**Order picker lift: product brief**

**Who and why**
- Small warehouses and stockrooms pick from high shelves with ladders, carrying goods by hand.
- They need a lift, pushed by hand and raised by power, that takes one person and some goods up to the shelf.

**Load and reach**
- 200 kg: a person with tools (100 kg) and goods (100 kg).
- Goods surface at 2,900 mm or more when raised, 600 mm or less when lowered.
- Step up to the standing floor: 350 mm at most.
- Full rise in 30 s or less; 60 full lifts between overnight charges from a 230 V socket.

**Moving about**
- One person pushes it, lowered and empty, on level, dry indoor floors.
- Passes doorways 2,100 mm high and 1,000 mm wide, and door strips 20 mm high.
- Fits a goods lift 1,500 mm deep.
- 400 kg at most.

**Safety**
- Guarding at least 1,100 mm high all round the standing floor; it takes a 500 N outward push.
- Entry at least 500 mm clear. It shuts by itself and can't be pushed open outward.
- Raised, it stays upright under a 200 N sideways push at rail height.
- A broken supply line or a loss of power must not drop the platform. A helper on the ground can lower it without power.
- Power can be cut from the platform and from the ground.

**Business**
- 400 a year.
- Middle of the market: cost matters, but not ahead of safety.
- Processes and suppliers are open.

## Design

**Getting to 2.9 m from under a 2.1 m door**

The doorway rules the layout. With the goods deck at 520 mm when lowered, the platform must rise at least 2,380 mm, yet nothing may stand above 2,100 mm. A fixed mast can't do it, because a carriage can't climb past the mast's top. A scissor could: two pairs of 1.4 m arms, folded into 300 mm. But they then lie at about 6 degrees, and the 2 kN load alone asks for 2 × 2 / tan 6° = 38 kN of thrust. They also fill the space under the deck. I choose a two-stage mast.

A cylinder pushing the platform directly would need a 2,380 mm stroke, longer than the door is high. So the cylinder lifts the inner mast, and two chains run from the outer mast over wheels at the inner mast's head and down to the platform. The platform moves twice as far as the rod. A 1,190 mm stroke would do; an outer mast with its top at 2,030 mm allows 1,390 mm and still leaves 532 mm of overlap between the stages. The deck then reaches 520 + 2 × 1,390 = 3,300 mm, and I keep the surplus.

**Cylinder and chains**

The price of doubling is force: the rod carries twice the platform and its load, plus the inner mast. With a 38.1 mm bore (1,140 mm²) I estimate 60 bar at rated load, still to be measured. The relief valve comes set to 80 bar, which gives 9.1 kN; the load test turns it down, but the sums here keep to 80. The barrel's 4.76 mm wall then sees 8 × 19.05 / 4.76 = 32 MPa.

Buckling decides the rod. At full height base and crosshead are 3.3 m apart. A plate on the outer mast steadies the cylinder's neck and leaves about 1.8 m of 31.75 mm rod above it. Taken as pinned at both ends, that buckles at 32 kN, 3.5 times the relief load. Without the steady, even a column of the barrel's stiffer section over the full 3.3 m would buckle at 28 kN, and the real one, half of it rod, well before that.

Each chain run sees at most 9.1 / 4 = 2.3 kN against a breaking load of 22 kN. If one chain takes everything, the factor is still 4.8. Threaded anchors even the two out.

A bought 12 V power pack delivers 5 l/min, so the platform climbs at 146 mm/s and takes 19 s for the full 2,780 mm. At 1.6 kW that is 8.4 Wh a lift. Half the charge of a 120 Ah battery gives about 85 lifts, and a 15 A charger replaces it overnight.

**Where the battery goes**

Battery posts reach 351 mm above the ground, so a standing floor over them would break the 350 mm step. Behind the mast there is 134 mm of room before the push handles. Battery and pack, one behind the other, need 312 mm and would make the machine 1,528 mm long; side by side they need 805 mm, and there is 721 mm between the chassis sides. So they sit under the goods deck. The person stands in front at 280 mm, the goods lie 240 mm higher, and the deck comes off after two screws.

**An overhanging platform**

With the person at the floor's front edge and the goods in mid-deck, the load's moment about the mast is 1.0 × 0.99 + 1.0 × 0.315 = 1.3 kN·m. Carriage rollers 332 mm apart turn this into 3.9 kN, or 2 kN on each of two rollers, plus the platform's own share. Each roller runs on a 6204 bearing. The rails are 88.9 mm mast channel in S355, and 75.6 mm rollers run in their 76.2 mm gap. Acetal pads on the roller stubs take side loads, and shims set their play.

**Standing still, and staying on**

Two fixed rear wheels and two castors carry it about. Two pedal locks hold it, but locks and castors stand only 285 mm from the centre line. I add four screw feet at 402 mm. Raised, a 200 N push at rail height makes 200 × 4.26 = 850 N·m. A 328 kg machine, with its user 300 mm off centre, resists with about 1,390 N·m. With the feet up, only the rear wheels stand nearly as wide, at 399 mm; reckoned at 285 mm all along, to be safe, just 900 N·m is left, so a switch on each foot must block lifting until it bears on the floor.

A single gate leaf would be 656 mm wide and sweep over the goods. Two leaves of 323 mm stay over the standing area. They swing inward, torsion springs shut them, and folded plates stop them from going outward. Each leaf reaches down to a second bar halfway to the floor, which leaves gaps of about 300 mm; with the first bar alone the front would be open for about 640 mm, and a person could slip out there. A leaf then weighs about 6 kg, but the hinges carry that. Its two springs, at 0.41 N·m per radian and wound on by 120 degrees, press with 2 × 0.41 × 2.1 = 1.7 N·m when it is shut, against less than 0.2 N·m of friction.

Beside the deck, hinged rods lift out of the way for loading. They lie 1,100 mm above the standing floor; 1 mm lower, they would miss the guard height. The top and mid rails run on to the deck on both sides. If they ended at the near post, the last 151 mm of the near side would have only the rod above the toe board, and without the far top rail a mid rail at 636 mm would guard part of the far side alone. This costs 151 mm of the near loading gap.

A 500 N push on the far post's rail gives 600 N·m at its foot. Square tube of 31.75 mm with a 3 mm wall then reaches about 210 MPa. Mild steel would leave a tenth in hand, so the posts are S355.

**Making 400 a year**

That number pays for welding jigs but not for press tools or castings. Plates are laser-cut, which lets them be any outline but keeps me to few thicknesses. Covers, tray and control box are also folded, with an inside radius of one thickness. Frames are sawn tube, MIG-welded. Hoops and gate frames share one 50 mm bend radius. Mast channels are straightened and gauged after welding. Rollers and chain wheels are turned, hardened and ground; the barrel is bought as honed tube and the rod as ground bar. Weldments are powder-coated with threads and tracks masked.

I buy wheels, castors, floor locks, chains, bearings, seals, power pack, battery, charger and switches.

**Order of assembly**

Chassis and outer mast are one weldment. Wheels, locks and feet go on first. The inner mast is lowered in from above, then the cylinder, then power pack and battery, then the platform on its rollers. Chain wheels and chains follow. The mast cap closes the top, so it is bolted. Gates, rods, deck, controls, screen and the mast's rear guard come last, then filling, bleeding, balancing the chains and a test under load.

**When something fails**

A burst valve sits in the cylinder's port, ahead of the hose. Check and lowering valves trap the oil. A red knob behind the mast opens the lowering valve by cable without power. The emergency stop on the platform and an isolator on the ground each cut the motor.

**Check against the brief**

The model that follows still lacks the safety switches, and that holds up its release.

- Load and reach: met on paper. Deck at 3,300 mm raised and 520 mm lowered, step 280 mm; 200 kg needs about 60 bar, with the relief valve turned down to about 65, to be tested.
- Rise and charge: 19 s and about 85 lifts by calculation, to be tested.
- Doors and goods lift: met, at 2,049 mm high (2,075 mm with the near rod clipped up), 872 mm wide and 1,350 mm long.
- Door strips: **missed** for a square-edged strip. The released floor locks clear the ground by 30 mm, but a castor wheel of 62.5 mm radius needs a push of √(62.5² − 42.5²) / 42.5 = 1.1 times its load to climb 20 mm, more than one person can be counted on for. Such strips need ramps. Will the buyer lay them?
- Mass: met by estimate, 328 to 358 kg. Pushing by one person is to be tested.
- Guard height: met by top rails and gates, which stand 1,208 mm or more above the floor, on both sides as far as the deck. Not shown for the side rods beside the deck: at 1,100.5 mm they have half a millimetre in hand, less than a welded frame's tolerance, so their rests and pivots must move up before release.
- 500 N push: the posts hold by calculation; their feet, the gates and the side rods are to be tested.
- Entry: met, about 550 mm clear between the open gates, though the control box stops the near gate at 80.7 degrees.
- Sideways push: holds on paper with the feet down, to be tested.
- Broken supply line (a burst hose), loss of power, lowering without power, two power cuts: provided, to be tested.
- Cost: not costed.

There is no upper limit switch either, and that stays open: at full height the piston runs onto the gland with up to 9.1 kN. Before release, gland and neck must be reckoned for this at every lift, or a switch added. The safety switches are **missed**. Switches must block lifting and lowering while a gate or side rod is open, and lowering also once a chain goes slack, or a platform caught on a shelf could drop. Those on the feet must block lifting until all four bear on the floor. Where they all sit, what trips them and how they are wired has to be worked out, for the control cable's four cores are taken.

The relief valve is the only guard against overload. At 80 bar it would open only at about 1.6 times the rated load, so the load test turns it down until the platform rises with 200 kg but not with 250 kg. The 50 kg between them ask for 2 × 491 / 1,140 = 0.86 MPa, or about 9 bar, which puts the setting near 65 bar.

design.py (build123d, millimetres) builds the pieces and their assembly, and ends with product, the parts list, where each made piece names the folder of its shop programs. Part 1 of 3:

FILE: design.py
"""Semi-electric order picker: two-stage mast, 200 kg to a deck height of 3300 mm. Gates at -x, mast at +x."""
from math import asin, atan2, cos, degrees, hypot, pi, radians, sin, tan

from build123d import *


# Stock
IN = 25.4
SKIN, THIN, SHEET, PLATE, STOUT, THICK = 1.21, 1.52, 3.04, 4.76, 6.35, 9.53
TUBE, ROUND, LIGHT, MEDIUM, HEAVY = 1.25 * IN, IN, 1.6, 2.1, 3  # square and round tube, and their walls
CHANNEL, FLANGE, WEB = 3.5 * IN, 1.75 * IN, IN / 4  # close-tolerance mast profile; the frames are straightened and gauged after welding
TAP_DRILL = {5: 4.2, 6: 5, 8: 6.8, 10: 8.5, 12: 10.2, 13.16: 11.8, 14: 12, 16: 14}
PITCH = {5: 0.8, 6: 1, 8: 1.25, 10: 1.5, 12: 1.75, 13.16: 1.337, 14: 2, 16: 2, 22: 1, 45: 1.5}
FINE = 1.5  # pitch of the M12 and M16 threads of glands and bushes
G14 = 13.16  # ISO 228 G 1/4
RIVET_NUT_D, RIVET_NUT_LIP = 7, 1  # M5 blind rivet nuts give thin walls their threads
NEAR, FAR = SIDES = (-1, 1)
UP, DOWN, FORE, AFT, LEFT, RIGHT = (0, 0, 1), (0, 0, -1), (-1, 0, 0), (1, 0, 0), (0, -1, 0), (0, 1, 0)

# Chassis
HALF, NOSE_X, TAIL_X, NOSE_Z, CHASSIS_Z = 370, -5, 1082, 122, 175
INSIDE = HALF - THICK
TRAY_X, TRAY_L, TRAY_Z = 445, 420, 108
TRAY_TOP, MOUNT_Z = TRAY_Z + PLATE, CHASSIS_Z - SHEET - THICK
WING_X, WING_Y, WING_Z, WING_TOP = 896, 432, 118, 183
WING_W = WING_Y - PLATE - HALF
WHEEL_X, WHEEL_Y, WHEEL_R, AXLE_HOLE = 1000, HALF + WING_W / 2, 75, 20.4
LOCK_X, CASTOR_X, CASTOR_Y, CASTOR_R, TRAIL, LOCK_LIFT = 75, 280, 285, 62.5, 30, 30
MOUNT_HOLES, MOUNT_T = [(x, y) for x in (-38, 38) for y in (-38, 38)], 5  # 4 x 4 1/2 in top plates of locks and castors
FOOT_Y, SLEEVE_Z, SLEEVE_L, FOOT_NUT_Z = 402, 100, 110, 140
SOCKET_X, SIDE_FOOT_X, REAR_FOOT_X = 120, 405, WING_X - ROUND / 2
SOCKET_Z, SOCKET_L, SOCKET_WALL = 120, 110, 4.3
FEET = [(SIDE_FOOT_X, -FOOT_Y, 62), (SIDE_FOOT_X, FOOT_Y, 36), (REAR_FOOT_X, -FOOT_Y, 36), (REAR_FOOT_X, FOOT_Y, 36)]
SPINDLE_Z = 6  # its lower end above the pad's sole

# Platform
LENGTH, SILL_Z, SILL_H, DECK_X, DECK_Z, PANEL_Z, TOP = 937, 220, 2.25 * IN, 445, 520, 1650, 2030
SILL_TOP, BACK_X, RAIL_Y, CLEAR = SILL_Z + SILL_H, LENGTH - TUBE, HALF - TUBE / 2, HALF - TUBE
FLOOR_Z, DECK_Y, SKIRT_TOP = SILL_TOP + SHEET, HALF - 2, DECK_Z - THIN
BEARER_XS = (DECK_X + THIN + TUBE / 2, 690, BACK_X - 20)  # the battery lifts out between the first two
DECK_MID, SKIRT_MID = (DECK_X + BACK_X) / 2 - 1, (DECK_X + THIN + BACK_X) / 2
DECK_SCREW_XS, DECK_SCREW_Z = (-170, 170), DECK_Z - 18  # in the far skirt
GATE_X, RAIL_TOP, MID_Z, RAIL_BEND = -130, 1495, 900, 50
RAIL_Z, HOOP_Z, GATE_TOP, GATE_BAR_ZS = RAIL_TOP - TUBE / 2, MID_Z - TUBE / 2, 1488, (936, 600)  # the second bar halfway to the floor
GATE_GAP, GATE_W, GATE_Z = 5, 323, GATE_BAR_ZS[1] - TUBE / 2
NEAR_POST_X, FAR_POST_X, DECK_POST_X = 278, 72, DECK_X - TUBE / 2
TOE_X, TOE_H, PEG_X, PEG_Z = 60, 4 * IN, 100, 366
HINGE_OFF, HINGE_Y, HINGE_ZS, HINGE_H, HINGE_HOLE, HINGE_PLAY = 20, 354, (955, 1352), 73, 10.4, 0.4
HINGE_X = GATE_X + TUBE / 2 + HINGE_OFF
WIRE, COIL_R, COIL_PITCH, COIL_TURNS, COIL_FROM, COIL_TO, PRELOAD = 2.5, 7, 2.8, 19, 90, 196, 120
COIL_ANGLE = 360 * (COIL_TURNS + 1) + COIL_FROM - COIL_TO
COIL_H, LEG_HOLE, LEG_DEPTH = COIL_PITCH * COIL_ANGLE / 360, 3.5, 8  # the fixed leg stands in a hole of the guardrail
SIDE_ROD_Y, SIDE_ROD_Z, PIVOT_X, ROD_TAIL, ROD_SWING = HALF + THICK + 2 + ROUND / 2, 1368, 869, 26, 95
SIDE_ROD_L = {NEAR: 688, FAR: 600}
CLIP_R, CLIP_T, CLIP_H = 375, 0.8, 16.25  # from the pivot to the clip of the raised rod, its strip, and the rod's centre over its base
BOLT_D, BOLT_STROKE, BOLT_L, BOLT_X = 10, 15, 40, 22  # a spring bolt behind each post shuts the rod in its rest
BOLT_Y, BOLT_Z, BOLT_LUG_Y = HALF + 10, SIDE_ROD_Z + (ROUND + BOLT_D) / 2 + 1, HALF - 4 - THICK / 2
BOX_X, BOX_D, BOX_H, GUSSET_X = 8, 50, 100, -68
BOX_L, BUTTON_Y, SWITCH_HOLE, SWITCH_L = NEAR_POST_X - TUBE / 2 - BOX_X - THICK, HALF - 27, 22.5, 43  # IEC 60947-5-1 D22 holes
BOX_MID, BOX_END_W, CHEEK_W = BOX_X + THICK + BOX_L / 2, BOX_D + 3, 23.5
BUTTON_XS, STOP_X, KEY_X, KEY_Z = (35, 117, 151), 76, 44, RAIL_TOP - 60  # enable, up, down
LID_SCREW_XS, LID_SCREW_Y = (60, 220), HALF - BOX_D + 15
GATE_BUTT = (BOX_X - HINGE_X, HINGE_Y - HALF + BOX_END_W)  # the box's end plate stops the open near gate
GATE_SWING = {NEAR: degrees(atan2(*GATE_BUTT) + asin(HINGE_OFF / hypot(*GATE_BUTT))), FAR: 90.7}
SCREEN_T, SCREEN_SCREW_Y, SCREEN_SCREW_Z = 5, 190, PANEL_Z + 15
SCREEN_SCREWS = [(s * y, z) for y, z in ((SCREEN_SCREW_Y, TOP - TUBE / 2), (RAIL_Y, SCREEN_SCREW_Z)) for s in SIDES]
LOOM_D, LOOM_HOLE, LOOM_LOW_Z, LOOM_HIGH_Z = 5.5, 16, 330, 1430  # the control cable runs inside toe board and post

MAST_X, INNER_X, MAST_Z, INNER_Z, INNER_TOP, STROKE = 994, 990, 101, 108, 2032, 1390
MAST_FRONT, MAST_BACK = MAST_X - CHANNEL / 2, MAST_X + CHANNEL / 2
NEST = 50.5  # from one web to the next
INNER_Y, CARRIAGE_Y = INSIDE - NEST, INSIDE - 2 * NEST
MAST_ROLLER_ZS, CARRIAGE_ROLLER_ZS = (150, 570), (258, 590)
STAGGER = (0.29, -0.29)  # under load the lower rollers bear aft and the upper ones forward
LOW_TIE_Z, LOW_TIE_W, LOW_TIE_H, TOP_TIE_Z, TOP_TIE_H = 186, 2 * IN, 6 * IN, 1600, 95
HEAD_TIE_T, HEAD_TIE_H, CAP_SCREW_YS = IN / 2, 4 * IN, (-270, -90, 90, 270)
HEAD_TIE_X = INNER_X + (CHANNEL + HEAD_TIE_T) / 2
HANDLE_X, HANDLE_Y, HANDLE_ZS, HANDLE_BEND, HANDLE_WALL, CROSSBAR_Z = 1185, 340, (395, 1672), 65, 2.1, 532
GUARD_Z, GUARD_H, GUARD_SCREW_Y, GUARD_SCREW_ZS = 505, 1090, 349, (560, 1050, 1540)
STOP_SCREW_Z, PROP_X, PROP_Z, PROP_L = 2016, MAST_X + 25, 460, 40  # the stop pin's sleeve, beside the side pads' track
RAM_X, RAM_BORE, BARREL_D, RAM_ROD_D, PORT_Z = 985, 1.5 * IN, 1.875 * IN, 1.25 * IN, 133
RELIEF_BAR = 80  # as delivered; the rated load takes about 60, and the load test turns the valve down to about 65
SHEAVE_Z, CHAIN_Y, CHAIN_R, CHAIN_PITCH, LOOM_Y, STEADY_Z = 1985, 80, 38, 12.7, 48, 1615
FRONT_RUN, REAR_RUN, CABLE_LUG_Z = RAM_X - CHAIN_R, RAM_X + CHAIN_R, SKIRT_TOP - PLATE
LOOM_R = 41  # over the pulley: 7.5 times the cable's diameter
TENSION_WIRE, TENSION_D, TENSION_COILS, TENSION_FREE, TENSION_L, TENSION_RANGE = 1.3, 16.6, 18, 112, 70, (-20, 30)  # keeps the control cable taut

# Under the deck
BATTERY_X, BATTERY_Y, BATTERY_W, BATTERY_L, BATTERY_H, CLAMP_SPAN = 580, -130, 172, 330, 220, 190
PACK_X, PACK_Y, CHARGER_Y, FUSE_X, FUSE_Y, CONTACTOR_Y = 770, -130, 190, 770, 250, 305
PACK_BOLTS = [(PACK_X + x, PACK_Y + 20) for x in (-41, 41)]  # M10 at 82 mm
CLAMP_RODS = [(BATTERY_X + s * CLAMP_SPAN / 2, BATTERY_Y) for s in SIDES]
TRAY_SCREWS = [(BATTERY_X, CHARGER_Y + s * 100) for s in SIDES] + [(FUSE_X + s * 60, y) for y in (FUSE_Y, CONTACTOR_Y) for s in SIDES]
EARTH_STUD, GRIP_X, GRIP_YS, GRIP_Z = (680, 285), TRAY_X + TRAY_L - 10, (180, 212), TRAY_TOP + 15  # earth stud; grips of the control cable and the mains cord

# Ground controls on the low tie, behind the mast and clear of the platform's path
GROUND_X, GROUND_Z, ISOLATOR_Y, RELEASE_Y, RELEASE_PULL = MAST_BACK + LOW_TIE_W / 2, LOW_TIE_Z + LOW_TIE_H, 135, -190, 10

CHAMFER, BORE_CHAMFER = 1.3, -0.5
JOURNAL = [(20.01, 14.1), (19, 1.3), (19.96, 4)]  # 6204 seat and DIN 471 groove
HOUSING = [(41, 4), (46.98, 14), (49.5, 2), (47.2, 4)]  # 6204 seat and DIN 472 groove
AXLE = [(1.25 * IN, 4), (19.96, 72), (19, 1.3), (19.96, 3)]
FOOT_SLEEVE, FOOT_SLEEVE_BORE = [(ROUND, SLEEVE_L)], [(14, 25), (16, SLEEVE_L - 25)]
FOOT_NUT, FOOT_NUT_BORE = [(ROUND, 30)], [(14, 30)]
SPINDLE = [(10, 13), (7.6, 3), (14, 160), (11, 4), (9 / 16 * IN, 100), (7.6, 3), (10, 11)]
FOOT_PAD = [(60, 12), (26, 10)]
STOP_PIN = [(0.625 * IN, SOCKET_L), (7.6, 3), (10, 11)]
STUB = [(19.7, WEB), (IN, 15), *JOURNAL]  # its spigot fills the rail's web, plug-welded and dressed flush for the side pads
ROLLER = [(75.6, 24)]
SIDE_PAD, SHIM = [(9.9, 9), (19, 8)], 1.5  # 0 to 3 of shims set the side play of the welded frames
RAM_BASE = [(2.25 * IN, 50), (RAM_BORE - 0.2, 5), (14, 3)]  # the piston lands on the boss, so that oil reaches its face
ROD_STUD = [(19.97, 10), (13, 4), (16, 18)]  # its pilot, in the rod's reamed end, centres piston and rod head
PISTON = [(37.7, 6), (1.25 * IN, 7), (37.7, 6.5), (35, 9.7), (37.7, 15.8), *ROD_STUD]  # grooves for the U-cup and the guide ring
LEAD_IN, LEAD_IN_L = 0.5, 2  # for the seals' lips, in the barrel's mouth and on the rod's ends
NECK, NECK_BORE = [(60, 50)], [(BARREL_D + 0.2, 12), (45, 35), (46, 3)]
GLAND = [(37.9, 18), (45, 26), (42.6, 4), (60, 18)]
GLAND_BORE = [(32.6, 32), (34.85, 9.7), (32.6, 16.3), (RAM_BORE, 4.5), (35, 3.5)]  # grooves for the rod's guide ring and the wiper
ROD_HEAD = [*ROD_STUD[::-1], (2 * IN, 117)]
SHAFT = [*JOURNAL[::-1], (15 / 16 * IN, 144), *JOURNAL]
SHEAVE, SHEAVE_FILLET = [(80, 4), (63.5, 16), (80, 4)], 1  # ISO 4347: five pitches across at least
PULLEY, PULLEY_BORE = [(40, 12.5), (88, 5), (2 * LOOM_R - LOOM_D, 9), (88, 5), (52, 10)], [(24.1, 41.5)]
TENSIONER = [(0.75 * IN, 16), (13.3, TENSION_L - TENSION_RANGE[1]), (11, TENSION_RANGE[1] + THICK - TENSION_RANGE[0]), (9, 1.15), (11, 4)]
ANCHOR, TONGUE_T, TONGUE_H, EYE_Z, EYE_D = [(9.3, 10), (12, 51), (9.4, 4), (0.75 * IN, 28)], 6, 16, 87, 5.2
SPLIT_PIN_D, SPLIT_PIN_Z = 2.5, 5.5
HINGE_PIN = [(9.9, 3), (8, 1.05), (9.9, HINGE_H + 2 * PLATE + 4 * HINGE_PLAY), (0.625 * IN, 6)]
KNOB_STUD = [(22, 10), (ROUND, 4), (14, 6), (7.6, 3), (10, 11)]
KNOB_D, KNOB_THREAD = 40, 14
BARREL_Z = MAST_Z + RAM_BASE[0][1]
PISTON_Z = MAST_Z + sum(h for _, h in RAM_BASE)
RAM_ROD_Z, RAM_ROD_TOP = PISTON_Z + sum(h for _, h in PISTON[:5]), INNER_TOP - ROD_HEAD[-1][1]
GLAND_Z = RAM_ROD_Z + STROKE
BARREL_TOP = GLAND_Z + 10
ANCHOR_SEATS = [(RAM_X + x * CHAIN_R, s * CHAIN_Y, z) for x, z in ((-1, SILL_Z - THICK), (1, STEADY_Z)) for s in SIDES]
ANCHOR_DROP = 28  # below the plate, for nut, lock nut and split pin; each upper anchor can take up one pitch


def hole(at, along, d, depth, **more):
    return dict(at=at, along=along, d=d, depth=depth, **more)


def tapped(at, along, m, depth):
    return hole(at, along, TAP_DRILL[m], depth + 3 * PITCH[m], tap=m, tap_depth=depth, pitch=PITCH[m])


def fine_hole(x, y, m, t):
    """A fine thread through a plate."""
    return hole((x, y, t / 2), DOWN, m - FINE, t + 6, tap=m, tap_depth=t + 3, pitch=FINE)


def nut_hole(at, along):
    return hole(at, along, RIVET_NUT_D, 6)


def height(steps):
    return sum(h for _, h in steps)


# Drilled holes, in each piece's own coordinates
OUTER_HOLES = {s: [tapped((0, 0, STOP_SCREW_Z - MAST_Z), RIGHT, 10, 10),
                   *[tapped((-s * CHANNEL / 2, INSIDE - GUARD_SCREW_Y, z - MAST_Z), (s, 0, 0), 6, 9) for z in GUARD_SCREW_ZS]] for s in SIDES}
OUTER_HOLES[FAR] += [hole((MAST_X - PROP_X, 0, PROP_Z - MAST_Z), RIGHT, 17, 10)]
INNER_HOLES = {s: [hole((s * (INNER_X - MAST_X - dx), 0, z - INNER_Z), RIGHT, 20, 15) for dx, z in zip(STAGGER, MAST_ROLLER_ZS)] for s in SIDES}
MOUNT_PAD_HOLES = [tapped((x + dx, dy, THICK / 2), DOWN, 8, 13) for x in (LOCK_X, CASTOR_X) for dx, dy in MOUNT_HOLES]
BEAM_HOLES = [hole((RAM_X - MAST_X, 0, INSIDE), RIGHT, 11, 12)]
HEAD_TIE_HOLES = [tapped((0, INNER_Y + y, HEAD_TIE_H / 2), DOWN, 6, 14) for y in CAP_SCREW_YS]
RAM_ROD_L, PILOT_DEPTH = RAM_ROD_TOP - RAM_ROD_Z, ROD_STUD[0][1] + 2
ROD_ENDS = [((0, 0, 0), UP), ((0, 0, RAM_ROD_L), DOWN)]
RAM_ROD_HOLES = [*[hole(*end, 19.5, PILOT_DEPTH, ream=20) for end in ROD_ENDS], *[tapped(*end, 16, 36) for end in ROD_ENDS]]
TOMMY_HOLE = hole((RAM_ROD_D / 2, 0, RAM_ROD_L - 65), FORE, 10, 22)  # holds the rod against turning; it stays above the gland
ROD_PROFILE = [(RAM_ROD_D / 2 - LEAD_IN, 0), (RAM_ROD_D / 2, LEAD_IN_L), (RAM_ROD_D / 2, RAM_ROD_L - LEAD_IN_L), (RAM_ROD_D / 2 - LEAD_IN, RAM_ROD_L)]
BASE_BOLT_HOLE, GALLERY_Y = tapped((0, 0, 0), UP, 10, 17), 11
SPOT_D, SPOT_DEPTH = 23, 2.8  # seat of the port's sealing ring
PORT_MOUTH = (0, SPOT_DEPTH - RAM_BASE[0][0] / 2, PORT_Z - MAST_Z)
PORT_HOLES = [hole((0, PORT_MOUTH[1] - SPOT_DEPTH, PORT_MOUTH[2]), RIGHT, SPOT_D, SPOT_DEPTH, angle=180), tapped(PORT_MOUTH, RIGHT, G14, 13),
              hole(PORT_MOUTH, RIGHT, 6, 38)]
GALLERY = hole((0, GALLERY_Y, height(RAM_BASE[:2])), DOWN, 7, 26)
GLAND_HOLES = [hole((s * 24, 0, height(GLAND)), DOWN, 5, 6) for s in SIDES]  # for a pin spanner
GLAND_HOLES += [hole((0, GLAND[-1][0] / 2, height(GLAND[:3]) + 5), LEFT, 3, 17)]  # breather, where no seal passes
PISTON_HOLES = [hole((s * 11, 0, 0), UP, 5, 5) for s in SIDES]  # likewise
SHAFT_SEAT_Z = height(ROD_HEAD) - (INNER_TOP - SHEAVE_Z)
HEAD_BOLT_HOLE = tapped((0, 0, height(ROD_HEAD)), DOWN, 12, 20)
ROD_HEAD_HOLES = [hole((0, -IN, SHAFT_SEAT_Z), RIGHT, 23.5, 62, ream=23.84), tapped((-IN, 0, SHAFT_SEAT_Z), AFT, 8, 17)]
STEADY_HOLES = [hole((CHAIN_R, LOOM_Y, THICK / 2), DOWN, TENSIONER[2][0] + 0.4, 15)]
CABLE_LUG_HOLES, BOLT_LUG_HOLES = [fine_hole(0, 0, 12, PLATE)], [fine_hole(0, 0, 16, THICK)]
CLIP_LUG_HOLES = [tapped((0, 0, PLATE / 2), DOWN, 5, 8)]
TENSIONER_HOLES = [hole((0, 0, 0), UP, 12 - FINE, 14, tap=12, tap_depth=10, pitch=FINE), hole((0, 0, 0), UP, 8.5, 52),
                   hole((0, 0, height(TENSIONER)), DOWN, LOOM_D + 1, height(TENSIONER) - 52)]
ANCHOR_HOLES = [hole((0, -TONGUE_T / 2, EYE_Z), RIGHT, EYE_D, TONGUE_T + 3), hole((0, -ANCHOR[0][0] / 2, SPLIT_PIN_Z), RIGHT, SPLIT_PIN_D, 12)]
HOOP_HOLES = {s: [hole((TUBE / 2, s * (HINGE_Y - RAIL_Y - COIL_R + (LEG_HOLE - WIRE) / 2), z + (HINGE_H + s * COIL_H) / 2 - RAIL_Z), FORE, LEG_HOLE, 6)
                  for z in HINGE_ZS] for s in SIDES}
STUB_HOLE = hole((0, 0, height(STUB)), DOWN, 10, 10)
TOP_BAR_HOLES = [nut_hole((-TUBE / 2, RAIL_Y + s * SCREEN_SCREW_Y, 0), AFT) for s in SIDES]
UPRIGHT_HOLES = [nut_hole((-TUBE / 2, 0, SCREEN_SCREW_Z - SILL_Z), AFT)]
NEAR_TOE_HOLES = [hole((NEAR_POST_X - TOE_X, 0, TOE_H / 2), DOWN, 22.5, 10),
                  hole((PEG_X - TOE_X, -TUBE / 2, PEG_Z - FLOOR_Z - TOE_H / 2), RIGHT, 22.5, 12)]
NEAR_POST_HOLES = [hole((-TUBE / 2, 0, LOOM_HIGH_Z - FLOOR_Z - TOE_H), AFT, LOOM_HOLE, 10)]
BOX_HOLES = [*[hole((0, BOX_MID - x, HALF - BUTTON_Y), AFT, SWITCH_HOLE, 12) for x in (*BUTTON_XS, STOP_X)],
             *[nut_hole((BOX_H, BOX_MID - x, HALF - LID_SCREW_Y), FORE) for x in LID_SCREW_XS]]
SIDE_ROD_HOLES = {s: [hole((SIDE_ROD_L[s] - ROD_TAIL, -ROUND / 2, 0), RIGHT, 10.2, 32)] for s in SIDES}
PIVOT_LUG_HOLES = [tapped((0, 0, THICK / 2), DOWN, 8, 13)]

# Centre lines of bent tubes, (x, z)
NEAR_HOOP = [(BOX_X - GATE_X, 0), (0, 0), (0, HOOP_Z - RAIL_Z)]
FAR_HOOP = [(FAR_POST_X - TUBE / 2 - GATE_X, 0), (0, 0), (0, MID_Z - RAIL_Z), (FAR_POST_X - TUBE / 2 - GATE_X, MID_Z - RAIL_Z)]
GATE_FRAME = [(0, 0), (0, GATE_TOP - TUBE / 2 - GATE_Z), (GATE_W - TUBE, GATE_TOP - TUBE / 2 - GATE_Z), (GATE_W - TUBE, 0)]
HANDLE = [(THICK, HANDLE_ZS[1] - HANDLE_ZS[0]), (HANDLE_X - MAST_BACK, HANDLE_ZS[1] - HANDLE_ZS[0]), (HANDLE_X - MAST_BACK, 0), (0, 0)]
SPRING_LEGS = [HINGE_OFF + LEG_DEPTH, (HINGE_OFF - WIRE / 2 + COIL_R * cos(radians(COIL_TO))) / abs(sin(radians(COIL_TO)))]

# Folded pieces: outside span, outside height of each leg, width along the bends, thickness, holes (x, y, d) in the base
TRAY = dict(span=TRAY_L, legs=(CHASSIS_Z - SHEET - TRAY_Z, 0), width=2 * INSIDE, t=PLATE,
            holes=[(x - TRAY_X, y, d) for d, places in ((11, PACK_BOLTS), (9, CLAMP_RODS), (6.6, [*TRAY_SCREWS, EARTH_STUD])) for x, y in places])
WING = dict(span=TAIL_X - WING_X, legs=(WING_TOP - WING_Z,) * 2, width=WING_W, t=PLATE)
DECK = dict(span=2 * DECK_Y + RIVET_NUT_LIP + THIN, legs=(30, 0), width=BACK_X - DECK_X - 4, t=THIN)
DECK_HOLES = [(x, DECK_Z - DECK_SCREW_Z, 6.5) for x in DECK_SCREW_XS]
SKIRT = {s: dict(span=SKIRT_TOP - SILL_TOP, legs=(25, 0), width=BACK_X - DECK_X - THIN, t=THIN) for s in SIDES}
SKIRT[FAR]["holes"] = [(SKIRT_TOP - DECK_SCREW_Z, DECK_MID + x - SKIRT_MID, RIVET_NUT_D) for x in DECK_SCREW_XS]
GUARD = dict(span=2 * INSIDE, legs=(22, 22), width=GUARD_H, t=SKIN,
             holes=[(INSIDE + s * GUARD_SCREW_Y, z - GUARD_Z - GUARD_H / 2, 7) for s in SIDES for z in GUARD_SCREW_ZS])

GATE_STOP = dict(span=76, legs=(TUBE + STOUT, 0), width=60, t=STOUT)
CONTROL_BOX = dict(span=BOX_H, legs=(BOX_D, BOX_D - THIN), width=BOX_L, t=SHEET, holes=[(RAIL_TOP - KEY_Z, BOX_MID - KEY_X, SWITCH_HOLE)])
LID_L, LID_Z = BOX_L - 2, RAIL_TOP - BOX_H - RIVET_NUT_LIP - THIN
BOX_LID = dict(span=RAIL_TOP - LID_Z, legs=(26, 0), width=LID_L, t=THIN)
LID_HOLES = [(BOX_MID - x, BOX_D + THIN - HALF + LID_SCREW_Y, 6) for x in LID_SCREW_XS]

# Bought units
RACE_H = 14
LOCK_BODY_Z, LOCK_STEM_D = 72, 36
EYE_ZS = [z - ANCHOR_DROP + EYE_Z for _, _, z in ANCHOR_SEATS[::2]]  # on the carriage, on the outer mast
LINK_H, LINK_W, CHAIN_PIN_L = 11.5, 10.6, 13.2  # ISO 4347 LH0823: plates 12.07 high at most
VALVE_L, NIPPLE_L, SEAL_T, MANIFOLD_W = 26, 12, 1.5, 110
HOSE_BEND, ELBOW_BEND, HOSE_NUT_L, FERRULE_L = 80, 12, 17, 35  # EN 857 1SC DN6 bends to R75
VALVE_Y = PORT_MOUTH[1] - SEAL_T
HOSE_Y, PACK_PORT_X = VALVE_Y - VALVE_L - SEAL_T, PACK_X + MANIFOLD_W / 2
HOSE_END = (PACK_PORT_X + SEAL_T - RAM_X, PACK_Y - HOSE_Y)
PACK_STUDS = [(-15, -90, 185), (15, -90, 185), (0, 0, 200), (0, -170, 142)]  # relay, relay coil, valve coil, common minus
PACK_RELEASE = (30, 0, 175)  # where the Bowden cable enters the lowering valve
BATTERY_POSTS = [(50, 130, BATTERY_H + 18), (50, -130, BATTERY_H + 18)]  # plus, minus
INLET, INLET_X, INLET_Y, INLET_Z = (70, 44, 18, ()), MAST_BACK + LOW_TIE_W, -330, LOW_TIE_Z + LOW_TIE_H / 2
INLET_SCREW_ZS, CORD_Z = [s * (INLET[0] / 2 + 10) for s in SIDES], LOW_TIE_Z + 25
ISOLATOR, ISOLATOR_STUDS = (70, 44, 60, ()), [(s * 12, 32, 30) for s in SIDES]
ISOLATOR_SCREW_YS = [ISOLATOR_Y + s * (ISOLATOR[0] / 2 + 10) for s in SIDES]
LOW_TIE_HOLES = [*[nut_hole((0, y + INSIDE - SHEET, LOW_TIE_H / 2), DOWN) for y in ISOLATOR_SCREW_YS],
                 *[nut_hole((LOW_TIE_W / 2, INLET_Y + INSIDE - SHEET, z), FORE) for z in INLET_SCREW_ZS],
                 hole((LOW_TIE_W / 2, INLET_Y + INSIDE - SHEET, 0), FORE, LOOM_HOLE, 10),  # the mains cord runs inside the tie
                 hole((-LOW_TIE_W / 2, GRIP_YS[1] + INSIDE - SHEET, CORD_Z - INLET_Z), AFT, LOOM_HOLE, 10)]
CHARGER, FUSE_BOX, STUD_H = (180, 130, 70, (-60, 60)), (100, 40, 35, (-40, -20, 0, 20, 40)), 10
CONTACTOR = (100, 50, 55, (-42, -28, -14, 0, 20, 40))
SWITCH_TAGS = [(-6, 0, -SWITCH_L), (6, 0, -SWITCH_L)]
KEY_RING_R = 26

ON_BASE = (Align.CENTER, Align.CENTER, Align.MIN)
HANGING = (Align.CENTER, Align.CENTER, Align.MAX)
SECTION_PLANE = {"X": Plane.YZ, "Y": Plane.ZX, "Z": Plane.XY}


# Features that several pieces share

def drilled(blank, holes):
    """Holes with a 118 degree point or a flat bottom; threads stand at their major diameter."""
    with BuildPart() as p:
        add(blank)
        for h in holes:
            mouth, r = Plane(h["at"], z_dir=h["along"]), h.get("ream", h["d"]) / 2
            with Locations(mouth):
                Cylinder(r, h["depth"], align=ON_BASE, mode=Mode.SUBTRACT)
                if "tap" in h:
                    Cylinder(h["tap"] / 2, h["tap_depth"], align=ON_BASE, mode=Mode.SUBTRACT)
            if h.get("angle") != 180:
                with Locations(mouth.offset(h["depth"])):
                    Cone(h["d"] / 2, 0, 0.3 * h["d"], align=ON_BASE, mode=Mode.SUBTRACT)
    return p.part


def box_tube(axis, length, w=TUBE, h=TUBE, wall=LIGHT, start=(0, 0), end=(0, 0)):
    """Rectangular tube from 0 to length along the axis; start and end are (mitre, bevel) in degrees."""
    plane = SECTION_PLANE[axis]
    with BuildPart() as p:
        with BuildSketch(plane.offset(-w - h)):
            RectangleRounded(w, h, wall + 1)
            RectangleRounded(w - 2 * wall, h - 2 * wall, 1, mode=Mode.SUBTRACT)
        extrude(amount=length + 2 * (w + h))
        for at, (mitre, bevel), keep in ((0, start, Keep.TOP), (length, end, Keep.BOTTOM)):
            normal = plane.z_dir - plane.x_dir * tan(radians(mitre)) - plane.y_dir * tan(radians(bevel))
            split(bisect_by=Plane(plane.z_dir * at, z_dir=normal), keep=keep)
    return p.part


def round_tube(axis, length, d, wall):
    with BuildPart() as p:
        with BuildSketch(SECTION_PLANE[axis]):
            Circle(d / 2)
            Circle(d / 2 - wall, mode=Mode.SUBTRACT)
        extrude(amount=length)
    return p.part


def channel(length, holes):
    with BuildPart() as p:
        with BuildSketch():
            Rectangle(CHANNEL, FLANGE, align=(Align.CENTER, Align.MIN))
            with Locations((0, WEB)):
                Rectangle(CHANNEL - 2 * WEB, FLANGE, align=(Align.CENTER, Align.MIN), mode=Mode.SUBTRACT)
        extrude(amount=length)
    return drilled(p.part, holes)


def oblong(x0, x1, y0, y1, r=0):
    return [(x0, y0, r), (x1, y0, r), (x1, y1, r), (x0, y1, r)]


def plate(t, corners, holes=()):
    """Flat piece about z = 0; corners are (x, y) or (x, y, radius), holes (x, y, d)."""
    with BuildPart() as p:
        with BuildSketch() as s:
            Polygon(*[c[:2] for c in corners], align=None)
            for x, y, *r in corners:
                if any(r):
                    fillet(s.vertices().sort_by_distance((x, y, 0))[0], r[0])
            for x, y, d in holes:
                with Locations((x, y)):
                    Circle(d / 2, mode=Mode.SUBTRACT)
        extrude(amount=t / 2, both=True)
    return p.part


def folded(span, legs, width, t, holes=()):
    """An L or a U that lies on z = 0, with an inside radius of one thickness."""
    with BuildPart() as p:
        with BuildSketch(Plane.XZ) as s:
            far = [(span, legs[1]), (span - t, legs[1]), (span - t, t)] if legs[1] else [(span, t)]
            Polygon((0, legs[0]), (0, 0), (span, 0), *far, (t, t), (t, legs[0]), align=None)
            for x, z, r in [(0, 0, 2 * t), (t, t, t), (span, 0, 2 * t), (span - t, t, t)][:4 if legs[1] else 2]:
                fillet(s.vertices().sort_by_distance((x, z, 0))[0], r)
        extrude(amount=width / 2, both=True)
        for x, y, d in holes:
            with Locations((x, y, t)):
                Hole(d / 2, t)
    return p.part


def hoop(corners):
    with BuildPart() as p:
        with BuildLine(Plane.XZ) as line:
            FilletPolyline(*corners, radius=RAIL_BEND)
        with BuildSketch(Plane(line.line @ 0, x_dir=RIGHT, z_dir=line.line % 0)):
            RectangleRounded(TUBE, TUBE, STOUT)
            RectangleRounded(TUBE - 2 * HEAVY, TUBE - 2 * HEAVY, STOUT - HEAVY, mode=Mode.SUBTRACT)
        sweep()
    return p.part


def contour(steps, bevel, lead_in=0):
    """(r, z) along stepped diameters, chamfered at both ends (negative in a bore) and where step lead_in begins."""
    points = []
    for i, (d, h) in enumerate(steps):
        r, z = d / 2, height(steps[:i])
        points += [(r - bevel, z), (r, z + abs(bevel))] if i in (0, lead_in) else [(r, z)]
        points += [(r, z + h - abs(bevel)), (r - bevel, z + h)] if i == len(steps) - 1 else [(r, z + h)]
    return points


def turned(steps, bore=None, lead_in=0):
    inside = contour(bore, BORE_CHAMFER) if bore else [(0, 0), (0, height(steps))]
    with BuildPart() as p:
        with BuildSketch(Plane.XZ):
            Polygon(*contour(steps, CHAMFER, lead_in), *inside[::-1], align=None)
        revolve(axis=Axis.Z)
    return p.part


def bored(blank, steps):
    with BuildPart() as p:
        add(blank)
        for i, (d, h) in enumerate(steps):
            with Locations((0, 0, height(steps[:i]))):
                Cylinder(d / 2, h, align=ON_BASE, mode=Mode.SUBTRACT)
    return p.part


def ring(bore, outside, width):
    return round_tube("Z", width, outside, (outside - bore) / 2)


# Chassis

def make_side_plate():
    keel = MAST_Z - FLANGE - 6
    return plate(THICK, [(NOSE_X, NOSE_Z), (165, NOSE_Z), (165, 116), (778, 90), (930, keel, 20), (MAST_BACK + 10, keel, 10), (TAIL_X, WING_Z),
                         (TAIL_X, WING_TOP, 2 * PLATE), (WING_X, WING_TOP, 6), (WING_X, CHASSIS_Z), (NOSE_X, CHASSIS_Z)], [(WHEEL_X, WHEEL_R, AXLE_HOLE)])


def make_end_plate():
    return plate(THICK, oblong(-INSIDE, INSIDE, 0, CHASSIS_Z - NOSE_Z))


def make_top_plate():
    return plate(SHEET, oblong(NOSE_X + THICK, TRAY_X + 12, -INSIDE, INSIDE))


def make_mount_pad():
    return drilled(plate(THICK, oblong(LOCK_X - 60, CASTOR_X + 60, -56, 56, 5)), MOUNT_PAD_HOLES)


def make_tray():
    return folded(**TRAY)


def make_mast_beam():
    return channel(2 * INSIDE, BEAM_HOLES)


def make_wing():
    return folded(**WING)


def make_wing_cheek():
    front, back, low, top = WING_X - WHEEL_X, TAIL_X - WHEEL_X, WING_Z - WHEEL_R, WING_TOP - WHEEL_R
    return plate(PLATE, [(front, low), (-45, low), (-28, -28, 26), (28, -28, 26), (45, low), (back, low), (back, top, 2 * PLATE), (front, top, 2 * PLATE)],
                 [(0, 0, AXLE_HOLE)])


def make_axle():
    return turned(AXLE)


def make_sleeve_lug():
    return plate(THICK, oblong(0, FOOT_Y - ROUND / 2 - HALF, -22, 22))


def make_foot_sleeve():
    return bored(turned(FOOT_SLEEVE), FOOT_SLEEVE_BORE)


def make_foot_nut():
    return bored(turned(FOOT_NUT), FOOT_NUT_BORE)


def make_spindle():  # one length for all four feet
    return turned(SPINDLE, lead_in=2)


def make_foot_pad():
    return bored(turned(FOOT_PAD), [(SPINDLE[0][0], height(FOOT_PAD))])


def make_pin_socket():
    return round_tube("Z", SOCKET_L, ROUND, SOCKET_WALL)


def make_stop_pin():
    """Kept in its socket; pushed through the prop sleeve from outside, it stands under the raised inner rail for service."""
    return turned(STOP_PIN)


# Outer mast

def make_outer_rail(side):
    return channel(TOP - MAST_Z, OUTER_HOLES[side])


def make_prop_sleeve():
    return round_tube("Y", PROP_L, ROUND, SOCKET_WALL)


def make_low_tie():
    return drilled(box_tube("Y", 2 * (INSIDE - SHEET), LOW_TIE_H, LOW_TIE_W, MEDIUM), LOW_TIE_HOLES)


def make_low_tie_cap():
    return plate(SHEET, oblong(0, LOW_TIE_W, 0, LOW_TIE_H, MEDIUM + 1))


def make_low_strap():
    return plate(THICK, oblong(0, CHANNEL + LOW_TIE_W, -24, 0, 2))


def make_top_tie():
    return plate(THICK, oblong(-INSIDE, INSIDE, 0, TOP_TIE_H))


def make_top_strap():
    return plate(PLATE, oblong(0, CHANNEL + THICK, -27, 0, 2))


def make_steady():
    """Holds the cylinder's neck and the fixed ends of the chains."""
    holes = [(0, 0, NECK[0][0] + 0.6), *[(CHAIN_R, s * CHAIN_Y, 13) for s in SIDES]]
    return drilled(plate(THICK, oblong(-17, MAST_BACK - RAM_X, -CHAIN_Y - 25, CHAIN_Y + 25), holes), STEADY_HOLES)


def make_handle():
    with BuildPart() as p:
        with BuildLine(Plane.XZ) as line:
            FilletPolyline(*HANDLE, radius=HANDLE_BEND)
        with BuildSketch(Plane(line.line @ 0, z_dir=line.line % 0)):
            Circle(ROUND / 2)
            Circle(ROUND / 2 - HANDLE_WALL, mode=Mode.SUBTRACT)
        sweep()
    return p.part


def make_crossbar():
    return round_tube("Y", 2 * HANDLE_Y - ROUND, ROUND, HANDLE_WALL)


def make_guard():
    return folded(**GUARD)


# Inner mast, and its rollers

def make_inner_rail(side):
    return channel(INNER_TOP - INNER_Z, INNER_HOLES[side])


def make_foot_tie():
    return plate(THICK, oblong(8 - INNER_Y, INNER_Y - 8, 0, 32))


def make_head_tie():
    with BuildPart() as p:
        Box(HEAD_TIE_T, 2 * INNER_Y, HEAD_TIE_H, align=(Align.CENTER, Align.MIN, Align.CENTER))
    return drilled(p.part, HEAD_TIE_HOLES)


def make_mast_cap():
    back = HEAD_TIE_X - RAM_X
    return plate(THICK, [(-40, -INSIDE, 3), (back + 13, -INSIDE, 35), (back + 13, INSIDE, 35), (-40, INSIDE, 3)],
                 [(0, 0, 13), *[(back, y, 7) for y in CAP_SCREW_YS]])


def make_stub():
    return drilled(turned(STUB), [STUB_HOLE])


def make_roller():
    return turned(ROLLER, HOUSING)


def make_side_pad():
    return turned(SIDE_PAD)



def make_ram_base():
    return drilled(turned(RAM_BASE), [BASE_BOLT_HOLE, *PORT_HOLES, GALLERY])


def make_barrel():  # cylinder tube, sold honed
    with BuildPart() as p:
        add(round_tube("Z", BARREL_TOP - BARREL_Z, BARREL_D, (BARREL_D - RAM_BORE) / 2))
        with Locations((0, 0, BARREL_TOP - BARREL_Z)):
            Cone(RAM_BORE / 2, RAM_BORE / 2 + LEAD_IN, LEAD_IN_L, align=HANGING, mode=Mode.SUBTRACT)
    return p.part


def make_neck():
    return turned(NECK, NECK_BORE)


def make_gland():
    return drilled(turned(GLAND, GLAND_BORE, lead_in=1), GLAND_HOLES)


def make_piston():
    return drilled(turned(PISTON), PISTON_HOLES)


def make_piston_rod():
    with BuildPart() as p:
        with BuildSketch(Plane.XZ):
            Polygon((0, 0), *ROD_PROFILE, (0, RAM_ROD_L), align=None)
        revolve(axis=Axis.Z)
    return drilled(p.part, [*RAM_ROD_HOLES, TOMMY_HOLE])


def make_rod_head():
    return drilled(turned(ROD_HEAD), [HEAD_BOLT_HOLE, *ROD_HEAD_HOLES])


def make_shaft():
    return turned(SHAFT)


def make_sheave():
    with BuildPart() as p:
        add(turned(SHEAVE, HOUSING))
        fillet([e for e in p.edges().filter_by(GeomType.CIRCLE) if abs(2 * e.radius - SHEAVE[1][0]) < 0.01], SHEAVE_FILLET)
    return p.part


def make_pulley():
    return turned(PULLEY, PULLEY_BORE)

def make_tensioner():
    """Slides in the steady; its gland grips the control cable, which hangs slack below it."""
    return drilled(turned(TENSIONER), TENSIONER_HOLES)


def make_tension_spring():
    return round_tube("Z", TENSION_L, TENSION_D, TENSION_WIRE)


def make_anchor():
    with BuildPart() as p:
        add(turned(ANCHOR, lead_in=1))
        with Locations(*[(0, s * (TONGUE_T + IN) / 2, height(ANCHOR)) for s in SIDES]):
            Box(IN, IN, TONGUE_H, align=HANGING, mode=Mode.SUBTRACT)
    return drilled(p.part, ANCHOR_HOLES)


# Platform

def make_side_sill():
    return box_tube("X", BACK_X - TUBE / 2, TUBE, SILL_H, MEDIUM, start=(45, 0))

def make_front_sill():
    return box_tube("Y", 2 * RAIL_Y, SILL_H, TUBE, MEDIUM, start=(0, 45), end=(0, -45))


def make_cross_sill():
    return box_tube("Y", 2 * CLEAR, SILL_H, TUBE, MEDIUM)


def make_upright(side):
    return drilled(box_tube("Z", TOP - TUBE / 2 - SILL_Z, wall=MEDIUM, end=(0, 45 * side)), UPRIGHT_HOLES)


def make_top_bar():
    return drilled(box_tube("Y", 2 * RAIL_Y, wall=MEDIUM, start=(-45, 0), end=(45, 0)), TOP_BAR_HOLES)


def make_back_rail():
    return box_tube("Y", 2 * CLEAR)


def make_carriage_plate():
    """Carries two rollers, and reaches under the deck like a fork."""
    back, tip, deck, top = BACK_X - INNER_X, DECK_X + THIN - INNER_X, SKIRT_TOP - SILL_Z, CARRIAGE_ROLLER_ZS[1] + 32 - SILL_Z
    return plate(THICK, [(back, 0), (30, 0, 10), (30, top, 10), (back + TUBE, top, 10), (back + TUBE, deck), (tip, deck), (tip, deck - 35),
                         (back - TUBE, deck - 90, 25), (back - TUBE, SILL_H), (back, SILL_H)], [(dx, z - SILL_Z, 20) for dx, z in zip(STAGGER, CARRIAGE_ROLLER_ZS)])


def make_deck_bearer():
    return box_tube("Y", 2 * (CARRIAGE_Y - THICK))


def make_anchor_lug():
    front = BACK_X - TUBE - RAM_X + CHAIN_R
    return plate(THICK, [(front, -30), (16, -30, 8), (16, 30, 8), (front, 30)], [(0, 0, 13)])


def make_cable_lug():
    return drilled(plate(PLATE, oblong(-30, 14, -15, 15, 4)), CABLE_LUG_HOLES)


def make_floor():
    return plate(SHEET, oblong(0, DECK_X, -HALF, HALF))


def make_deck():
    """A cover over battery, fuses and power pack: it lies on skirts and bearers, and is screwed on at its far flange."""
    return drilled(folded(**DECK), [hole((0, y, z), AFT, d, THIN) for y, z, d in DECK_HOLES])


def make_skirt(side):
    return folded(**SKIRT[side])


def make_riser():
    y, z = DECK_Y, SKIRT_TOP - SILL_TOP
    return plate(THIN, [(-y, 0), (y, 0), (y, z, 2 * THIN), (-y, z, 2 * THIN)], [(-RAIL_Y, LOOM_LOW_Z - SILL_TOP, LOOM_HOLE)])


def make_back_panel():
    return plate(SKIN, oblong(6 - HALF, HALF - 6, 0, PANEL_Z - DECK_Z))


def make_screen():
    return plate(SCREEN_T, oblong(4 - HALF, HALF - 4, 1, TOP - 4 - PANEL_Z, 3), [(y, z - PANEL_Z, 6.5) for y, z in SCREEN_SCREWS])


def make_near_toe_board():
    return drilled(box_tube("X", DECK_X - TOE_X, TUBE, TOE_H, HEAVY), NEAR_TOE_HOLES)


def make_far_toe_board():
    return box_tube("X", DECK_POST_X - FAR_POST_X - TUBE, TUBE, TOE_H, HEAVY)


def make_toe_cap():
    return plate(SHEET, oblong(-TUBE / 2, TUBE / 2, 0, TOE_H, HEAVY + 1))


def make_near_post():
    return drilled(box_tube("Z", RAIL_TOP - SHEET - FLOOR_Z - TOE_H, wall=HEAVY), NEAR_POST_HOLES)


def make_far_post():
    return box_tube("Z", RAIL_TOP - SHEET - FLOOR_Z, wall=HEAVY)


def make_deck_post():  # on the near toe board, where the deck begins
    return box_tube("Z", RAIL_TOP - SHEET - FLOOR_Z - TOE_H, wall=HEAVY)


def make_post_cap():
    return plate(SHEET, oblong(-TUBE / 2, TUBE / 2, -TUBE / 2, TUBE / 2, HEAVY + 1))


def make_near_hoop():
    return drilled(hoop(NEAR_HOOP), HOOP_HOLES[NEAR])


def make_far_hoop():
    return drilled(hoop(FAR_HOOP), HOOP_HOLES[FAR])


def make_near_mid_rail():
    return box_tube("X", NEAR_POST_X - GATE_X - TUBE)


def make_short_rail():  # from the near post to the deck post
    return box_tube("X", DECK_POST_X - NEAR_POST_X - TUBE)


def make_far_rail():
    return box_tube("X", DECK_POST_X - FAR_POST_X - TUBE)


def make_control_box():
    return drilled(folded(**CONTROL_BOX), BOX_HOLES)


def make_box_end():
    """Leads the near guardrail's load into the control box, and stops the open gate."""
    return plate(THICK, [(0, 0, 2 * SHEET), (BOX_END_W, 0, SHEET), (BOX_END_W, BOX_H, SHEET), (0, BOX_H, 2 * SHEET)])


def make_box_cheek():  # shuts the box beside the post
    return plate(SHEET, oblong(-CHEEK_W, 0, SHEET, BOX_H - SHEET))


def make_gusset():
    return plate(SHEET, [(GUSSET_X, 0, 4), (BOX_X, 0), (BOX_X, BOX_H - TUBE), (GUSSET_X, BOX_H - TUBE)])


def make_box_lid():
    return drilled(folded(**BOX_LID), [hole((0, y, z), AFT, d, THIN) for y, z, d in LID_HOLES])


# Gates and side rods

def make_gate_frame():
    return hoop(GATE_FRAME)


def make_gate_bar():
    return box_tube("Y", GATE_W - 2 * TUBE)


def make_gate_stop():
    return folded(**GATE_STOP)


def make_post_lug():
    return plate(PLATE, [(-HINGE_OFF, -11), (11, -11, 10), (11, 11, 10), (-HINGE_OFF, 11)], [(0, 0, HINGE_HOLE)])


def make_gate_lug():
    stile = HINGE_Y - GATE_GAP - GATE_W
    return plate(PLATE, [(-11, -11, 10), (11, -11, 10), (11, 20, 10), (-10, stile + TUBE - 3), (-HINGE_OFF, stile + TUBE - 3),
                         (-HINGE_OFF, stile + 3), (-11, 18)], [(0, 0, HINGE_HOLE)])


def make_hinge_pin():
    return turned(HINGE_PIN)


def spring_line():
    with BuildLine() as line:
        Line((COIL_R, SPRING_LEGS[0]), (COIL_R, 0))
        coil = Helix(COIL_PITCH, COIL_H, COIL_R, lefthand=True)
        Line(coil @ 1, coil @ 1 + Vector(0, -SPRING_LEGS[1]).rotate(Axis.Z, -COIL_ANGLE))
    return line.wire()


def make_gate_spring():
    """Winds tighter as the gate opens; the short leg stands in the guardrail's hole, the long one bears on the gate."""
    line = spring_line()
    with BuildPart() as p:
        with BuildSketch(Plane(line @ 0, z_dir=line % 0)):
            Circle(WIRE / 2)
        sweep(path=line, is_frenet=True)
    return p.part


def make_side_rod(side):
    return drilled(round_tube("X", SIDE_ROD_L[side], ROUND, LIGHT), SIDE_ROD_HOLES[side])


def make_knob_stud():
    return turned(KNOB_STUD)


def make_pivot_lug():
    return drilled(plate(THICK, oblong(-14, BACK_X + 24 - PIVOT_X, -14, 14, 5)), PIVOT_LUG_HOLES)


def make_rod_rest():  # the side rod lies in it
    y, r = SIDE_ROD_Y - HALF, ROUND / 2
    return plate(PLATE, [(0, -r - 22), (y + r + 10, -r - 10, 8), (y + r + 10, r, 3), (y + r + 1, r, 3), (y + r + 1, -r, 10),
                         (y - r - 1, -r, 10), (y - r - 1, r, 3), (5, r, 3), (0, 0)])


def make_bolt_lug():
    return drilled(plate(THICK, [(-BOLT_X, -50), (-10, -50, 4), (16, -14, 8), (16, 16, 8), (-BOLT_X, 16, 4)]), BOLT_LUG_HOLES)


def make_clip_lug():
    return drilled(plate(PLATE, [(-11, HALF - SIDE_ROD_Y), (11, HALF - SIDE_ROD_Y), (11, 11, 5), (-11, 11, 5)]), CLIP_LUG_HOLES)


# Bought parts

def make_tyre(r, width):
    with BuildPart() as p:
        Cylinder(r, width)
        fillet(p.edges().filter_by(GeomType.CIRCLE), 7)
        Hole(r - 13)
    return p.part


def make_wheel_centre(r, width, hub, bore):
    with BuildPart() as p:
        Cylinder(r - 13, width)
        with Locations((0, 0, width / 2), (0, 0, -width / 2)):
            Cylinder(r - 19, 12, mode=Mode.SUBTRACT)
        Cylinder(bore / 2 + 14, hub)
        Hole(bore / 2)
    return p.part


def top_plate(boss_d, boss_h):
    with BuildPart() as p:
        with BuildSketch():
            RectangleRounded(114, 100, 8)
            with Locations(*MOUNT_HOLES):
                Circle(4.5, mode=Mode.SUBTRACT)
        extrude(amount=-MOUNT_T)
        Cylinder(boss_d / 2, boss_h, align=HANGING)
    return p.part


def make_castor_plate():
    return top_plate(70, RACE_H)


def make_castor_fork():
    crown = MOUNT_Z - RACE_H
    with BuildPart() as p:
        with BuildSketch(Plane.XZ):
            Polygon((-30, crown), (TRAIL - 16, CASTOR_R - 8), (TRAIL + 18, CASTOR_R), (34, crown), align=None)
            with Locations((TRAIL, CASTOR_R)):
                Circle(18)
        extrude(amount=24, both=True)
        Box(200, 41, crown - 8, align=ON_BASE, mode=Mode.SUBTRACT)
        with Locations((0, 0, crown)):
            Cylinder(35, 8, align=HANGING)
        with Locations(Plane((TRAIL, 0, CASTOR_R), z_dir=RIGHT)):
            Hole(6)
    return p.part


def make_castor_axle():
    with BuildPart() as p:
        Cylinder(6, 48)
        with BuildSketch(Plane.XY.offset(24), Plane.XY.offset(-31)):
            RegularPolygon(10.5, 6)
        extrude(amount=7)
    return p.part


def make_lock_body():
    with BuildPart() as p:
        with Locations((0, 0, MOUNT_Z)):
            add(top_plate(84, 40))
        with Locations((0, 0, LOCK_BODY_Z)):
            Cone(34, 42, MOUNT_Z - 40 - LOCK_BODY_Z, align=ON_BASE)
        Cylinder(LOCK_STEM_D / 2 + 0.1, 120 + LOCK_LIFT, align=ON_BASE, mode=Mode.SUBTRACT)
    return p.part


def make_lock_foot():  # pad, stem and both pedals as one
    with BuildPart() as p:
        with BuildSketch(Plane.XZ):
            Polygon((22, 20), (22, 41), (-38, 41), (-105, 68), (-135, 66), (-135, 58), (-108, 38), align=None)
            Polygon((-42, 42), (-68, 78), (-108, 114), (-135, 116), (-135, 107), (-112, 100), (-66, 50), align=None)
        extrude(amount=22, both=True)
        with Locations((-65, 0, 0)):
            Box(80, 36, 130, align=ON_BASE, mode=Mode.SUBTRACT)
        with BuildSketch(Plane.XZ):  # tread
            Polygon((-118, 66), (-118, 72), (-155, 74), (-188, 50), (-184, 45), (-153, 66), align=None)
        extrude(amount=32, both=True)
        Cylinder(45, 12, align=ON_BASE)
        fillet(p.edges().filter_by(GeomType.CIRCLE), 3)
        Cylinder(LOCK_STEM_D / 2, 120, align=ON_BASE)
        with Locations(Plane((-155, 0, 74), x_dir=(-33, 0, -24), z_dir=RIGHT)):  # ribs of the tread
            with Locations(*[(x, 0) for x in (9, 20, 31)]):
                Cylinder(2, 48)
        with Locations(Plane((-55, 0, 40), z_dir=RIGHT)):  # the pedals' rivet
            Cylinder(5, 49)
    return p.part


def make_knob():  # DIN 319 ball knob, M10
    with BuildPart() as p:
        with Locations((0, 0, 18)):
            Sphere(KNOB_D / 2)
        split(bisect_by=Plane.XY)
        Cylinder(5, KNOB_THREAD + 4, align=ON_BASE, mode=Mode.SUBTRACT)
    return p.part


def make_screw(head, m, length):
    d, k = {"hex": {6: (10, 4), 10: (16, 6.4), 12: (18, 7.5)}, "cap": {8: (13, 8)}, "button": {5: (9.5, 2.75), 6: (10.5, 3.3), 10: (17.5, 5.5)}}[head][m]
    with BuildPart() as p:
        with BuildSketch():
            RegularPolygon(d / 2, 6, major_radius=False) if head == "hex" else Circle(d / 2)
        extrude(amount=k)
        if head != "hex":
            fillet(p.edges().sort_by(Axis.Z)[-1], 0.8 * k if head == "button" else 0.8)
            with BuildSketch(Plane.XY.offset(k)):
                RegularPolygon(0.35 * m, 6)
            extrude(amount=-0.6 * k, mode=Mode.SUBTRACT)
        Cylinder(m / 2, length, align=HANGING)
    return p.part


def make_shoulder_screw():  # ISO 7379 10 x 30, M8
    with BuildPart() as p:
        Cylinder(4, 13, align=HANGING)
        Cylinder(4.99, 30, align=ON_BASE)
        with Locations((0, 0, 30)):
            Cylinder(8, 7, align=ON_BASE)
        with BuildSketch(Plane.XY.offset(37)):
            RegularPolygon(2.5, 6, major_radius=False)
        extrude(amount=-4, mode=Mode.SUBTRACT)
    return p.part


def make_nut(m, flats, h):
    with BuildPart() as p:
        with BuildSketch():
            RegularPolygon(flats / 2, 6, major_radius=False)
            Circle(m / 2, mode=Mode.SUBTRACT)
        extrude(amount=h)
    return p.part


def make_rivet_nut():  # without the bulge that setting raises behind the wall
    with BuildPart() as p:
        Cylinder(5, RIVET_NUT_LIP, align=ON_BASE)
        Cylinder(RIVET_NUT_D / 2, 11, align=HANGING)
        with Locations((0, 0, RIVET_NUT_LIP)):
            CounterBoreHole(2.5, 2.7, RIVET_NUT_LIP + 4)
    return p.part


def make_pin(d, length):
    with BuildPart() as p:
        Cylinder(d / 2, length, align=HANGING)
    return p.part


def make_split_ring(bore, outside, t, gap):
    with BuildPart() as p:
        add(ring(bore, outside, t))
        Box(outside, gap, t, align=(Align.MIN, Align.CENTER, Align.MIN), mode=Mode.SUBTRACT)
    return p.part


def make_lip_ring(section):
    with BuildPart() as p:
        with BuildSketch(Plane.XZ):
            Polygon(*section, align=None)
        revolve(axis=Axis.Z)
    return p.part


def make_u_cup():
    """Its lips face down, toward the oil, and are drawn free."""
    r0, r1, h = PISTON[1][0] / 2, RAM_BORE / 2, IN / 4
    return make_lip_ring([(r0 - 0.35, 0), (r0 + 0.8, 0), ((r0 + r1) / 2, 3), (r1 - 0.8, 0), (r1 + 0.35, 0), (r1 - 0.1, h), (r0, h)])


def make_wiper():
    rod, groove, h = RAM_ROD_D / 2, GLAND_BORE[3][0] / 2, GLAND_BORE[3][1]
    return make_lip_ring([(rod + 0.5, 0), (groove, 0), (groove, h), (rod + 1.5, h), (rod + 0.6, h + 4), (rod - 0.3, h + 4), (rod + 0.5, h)])
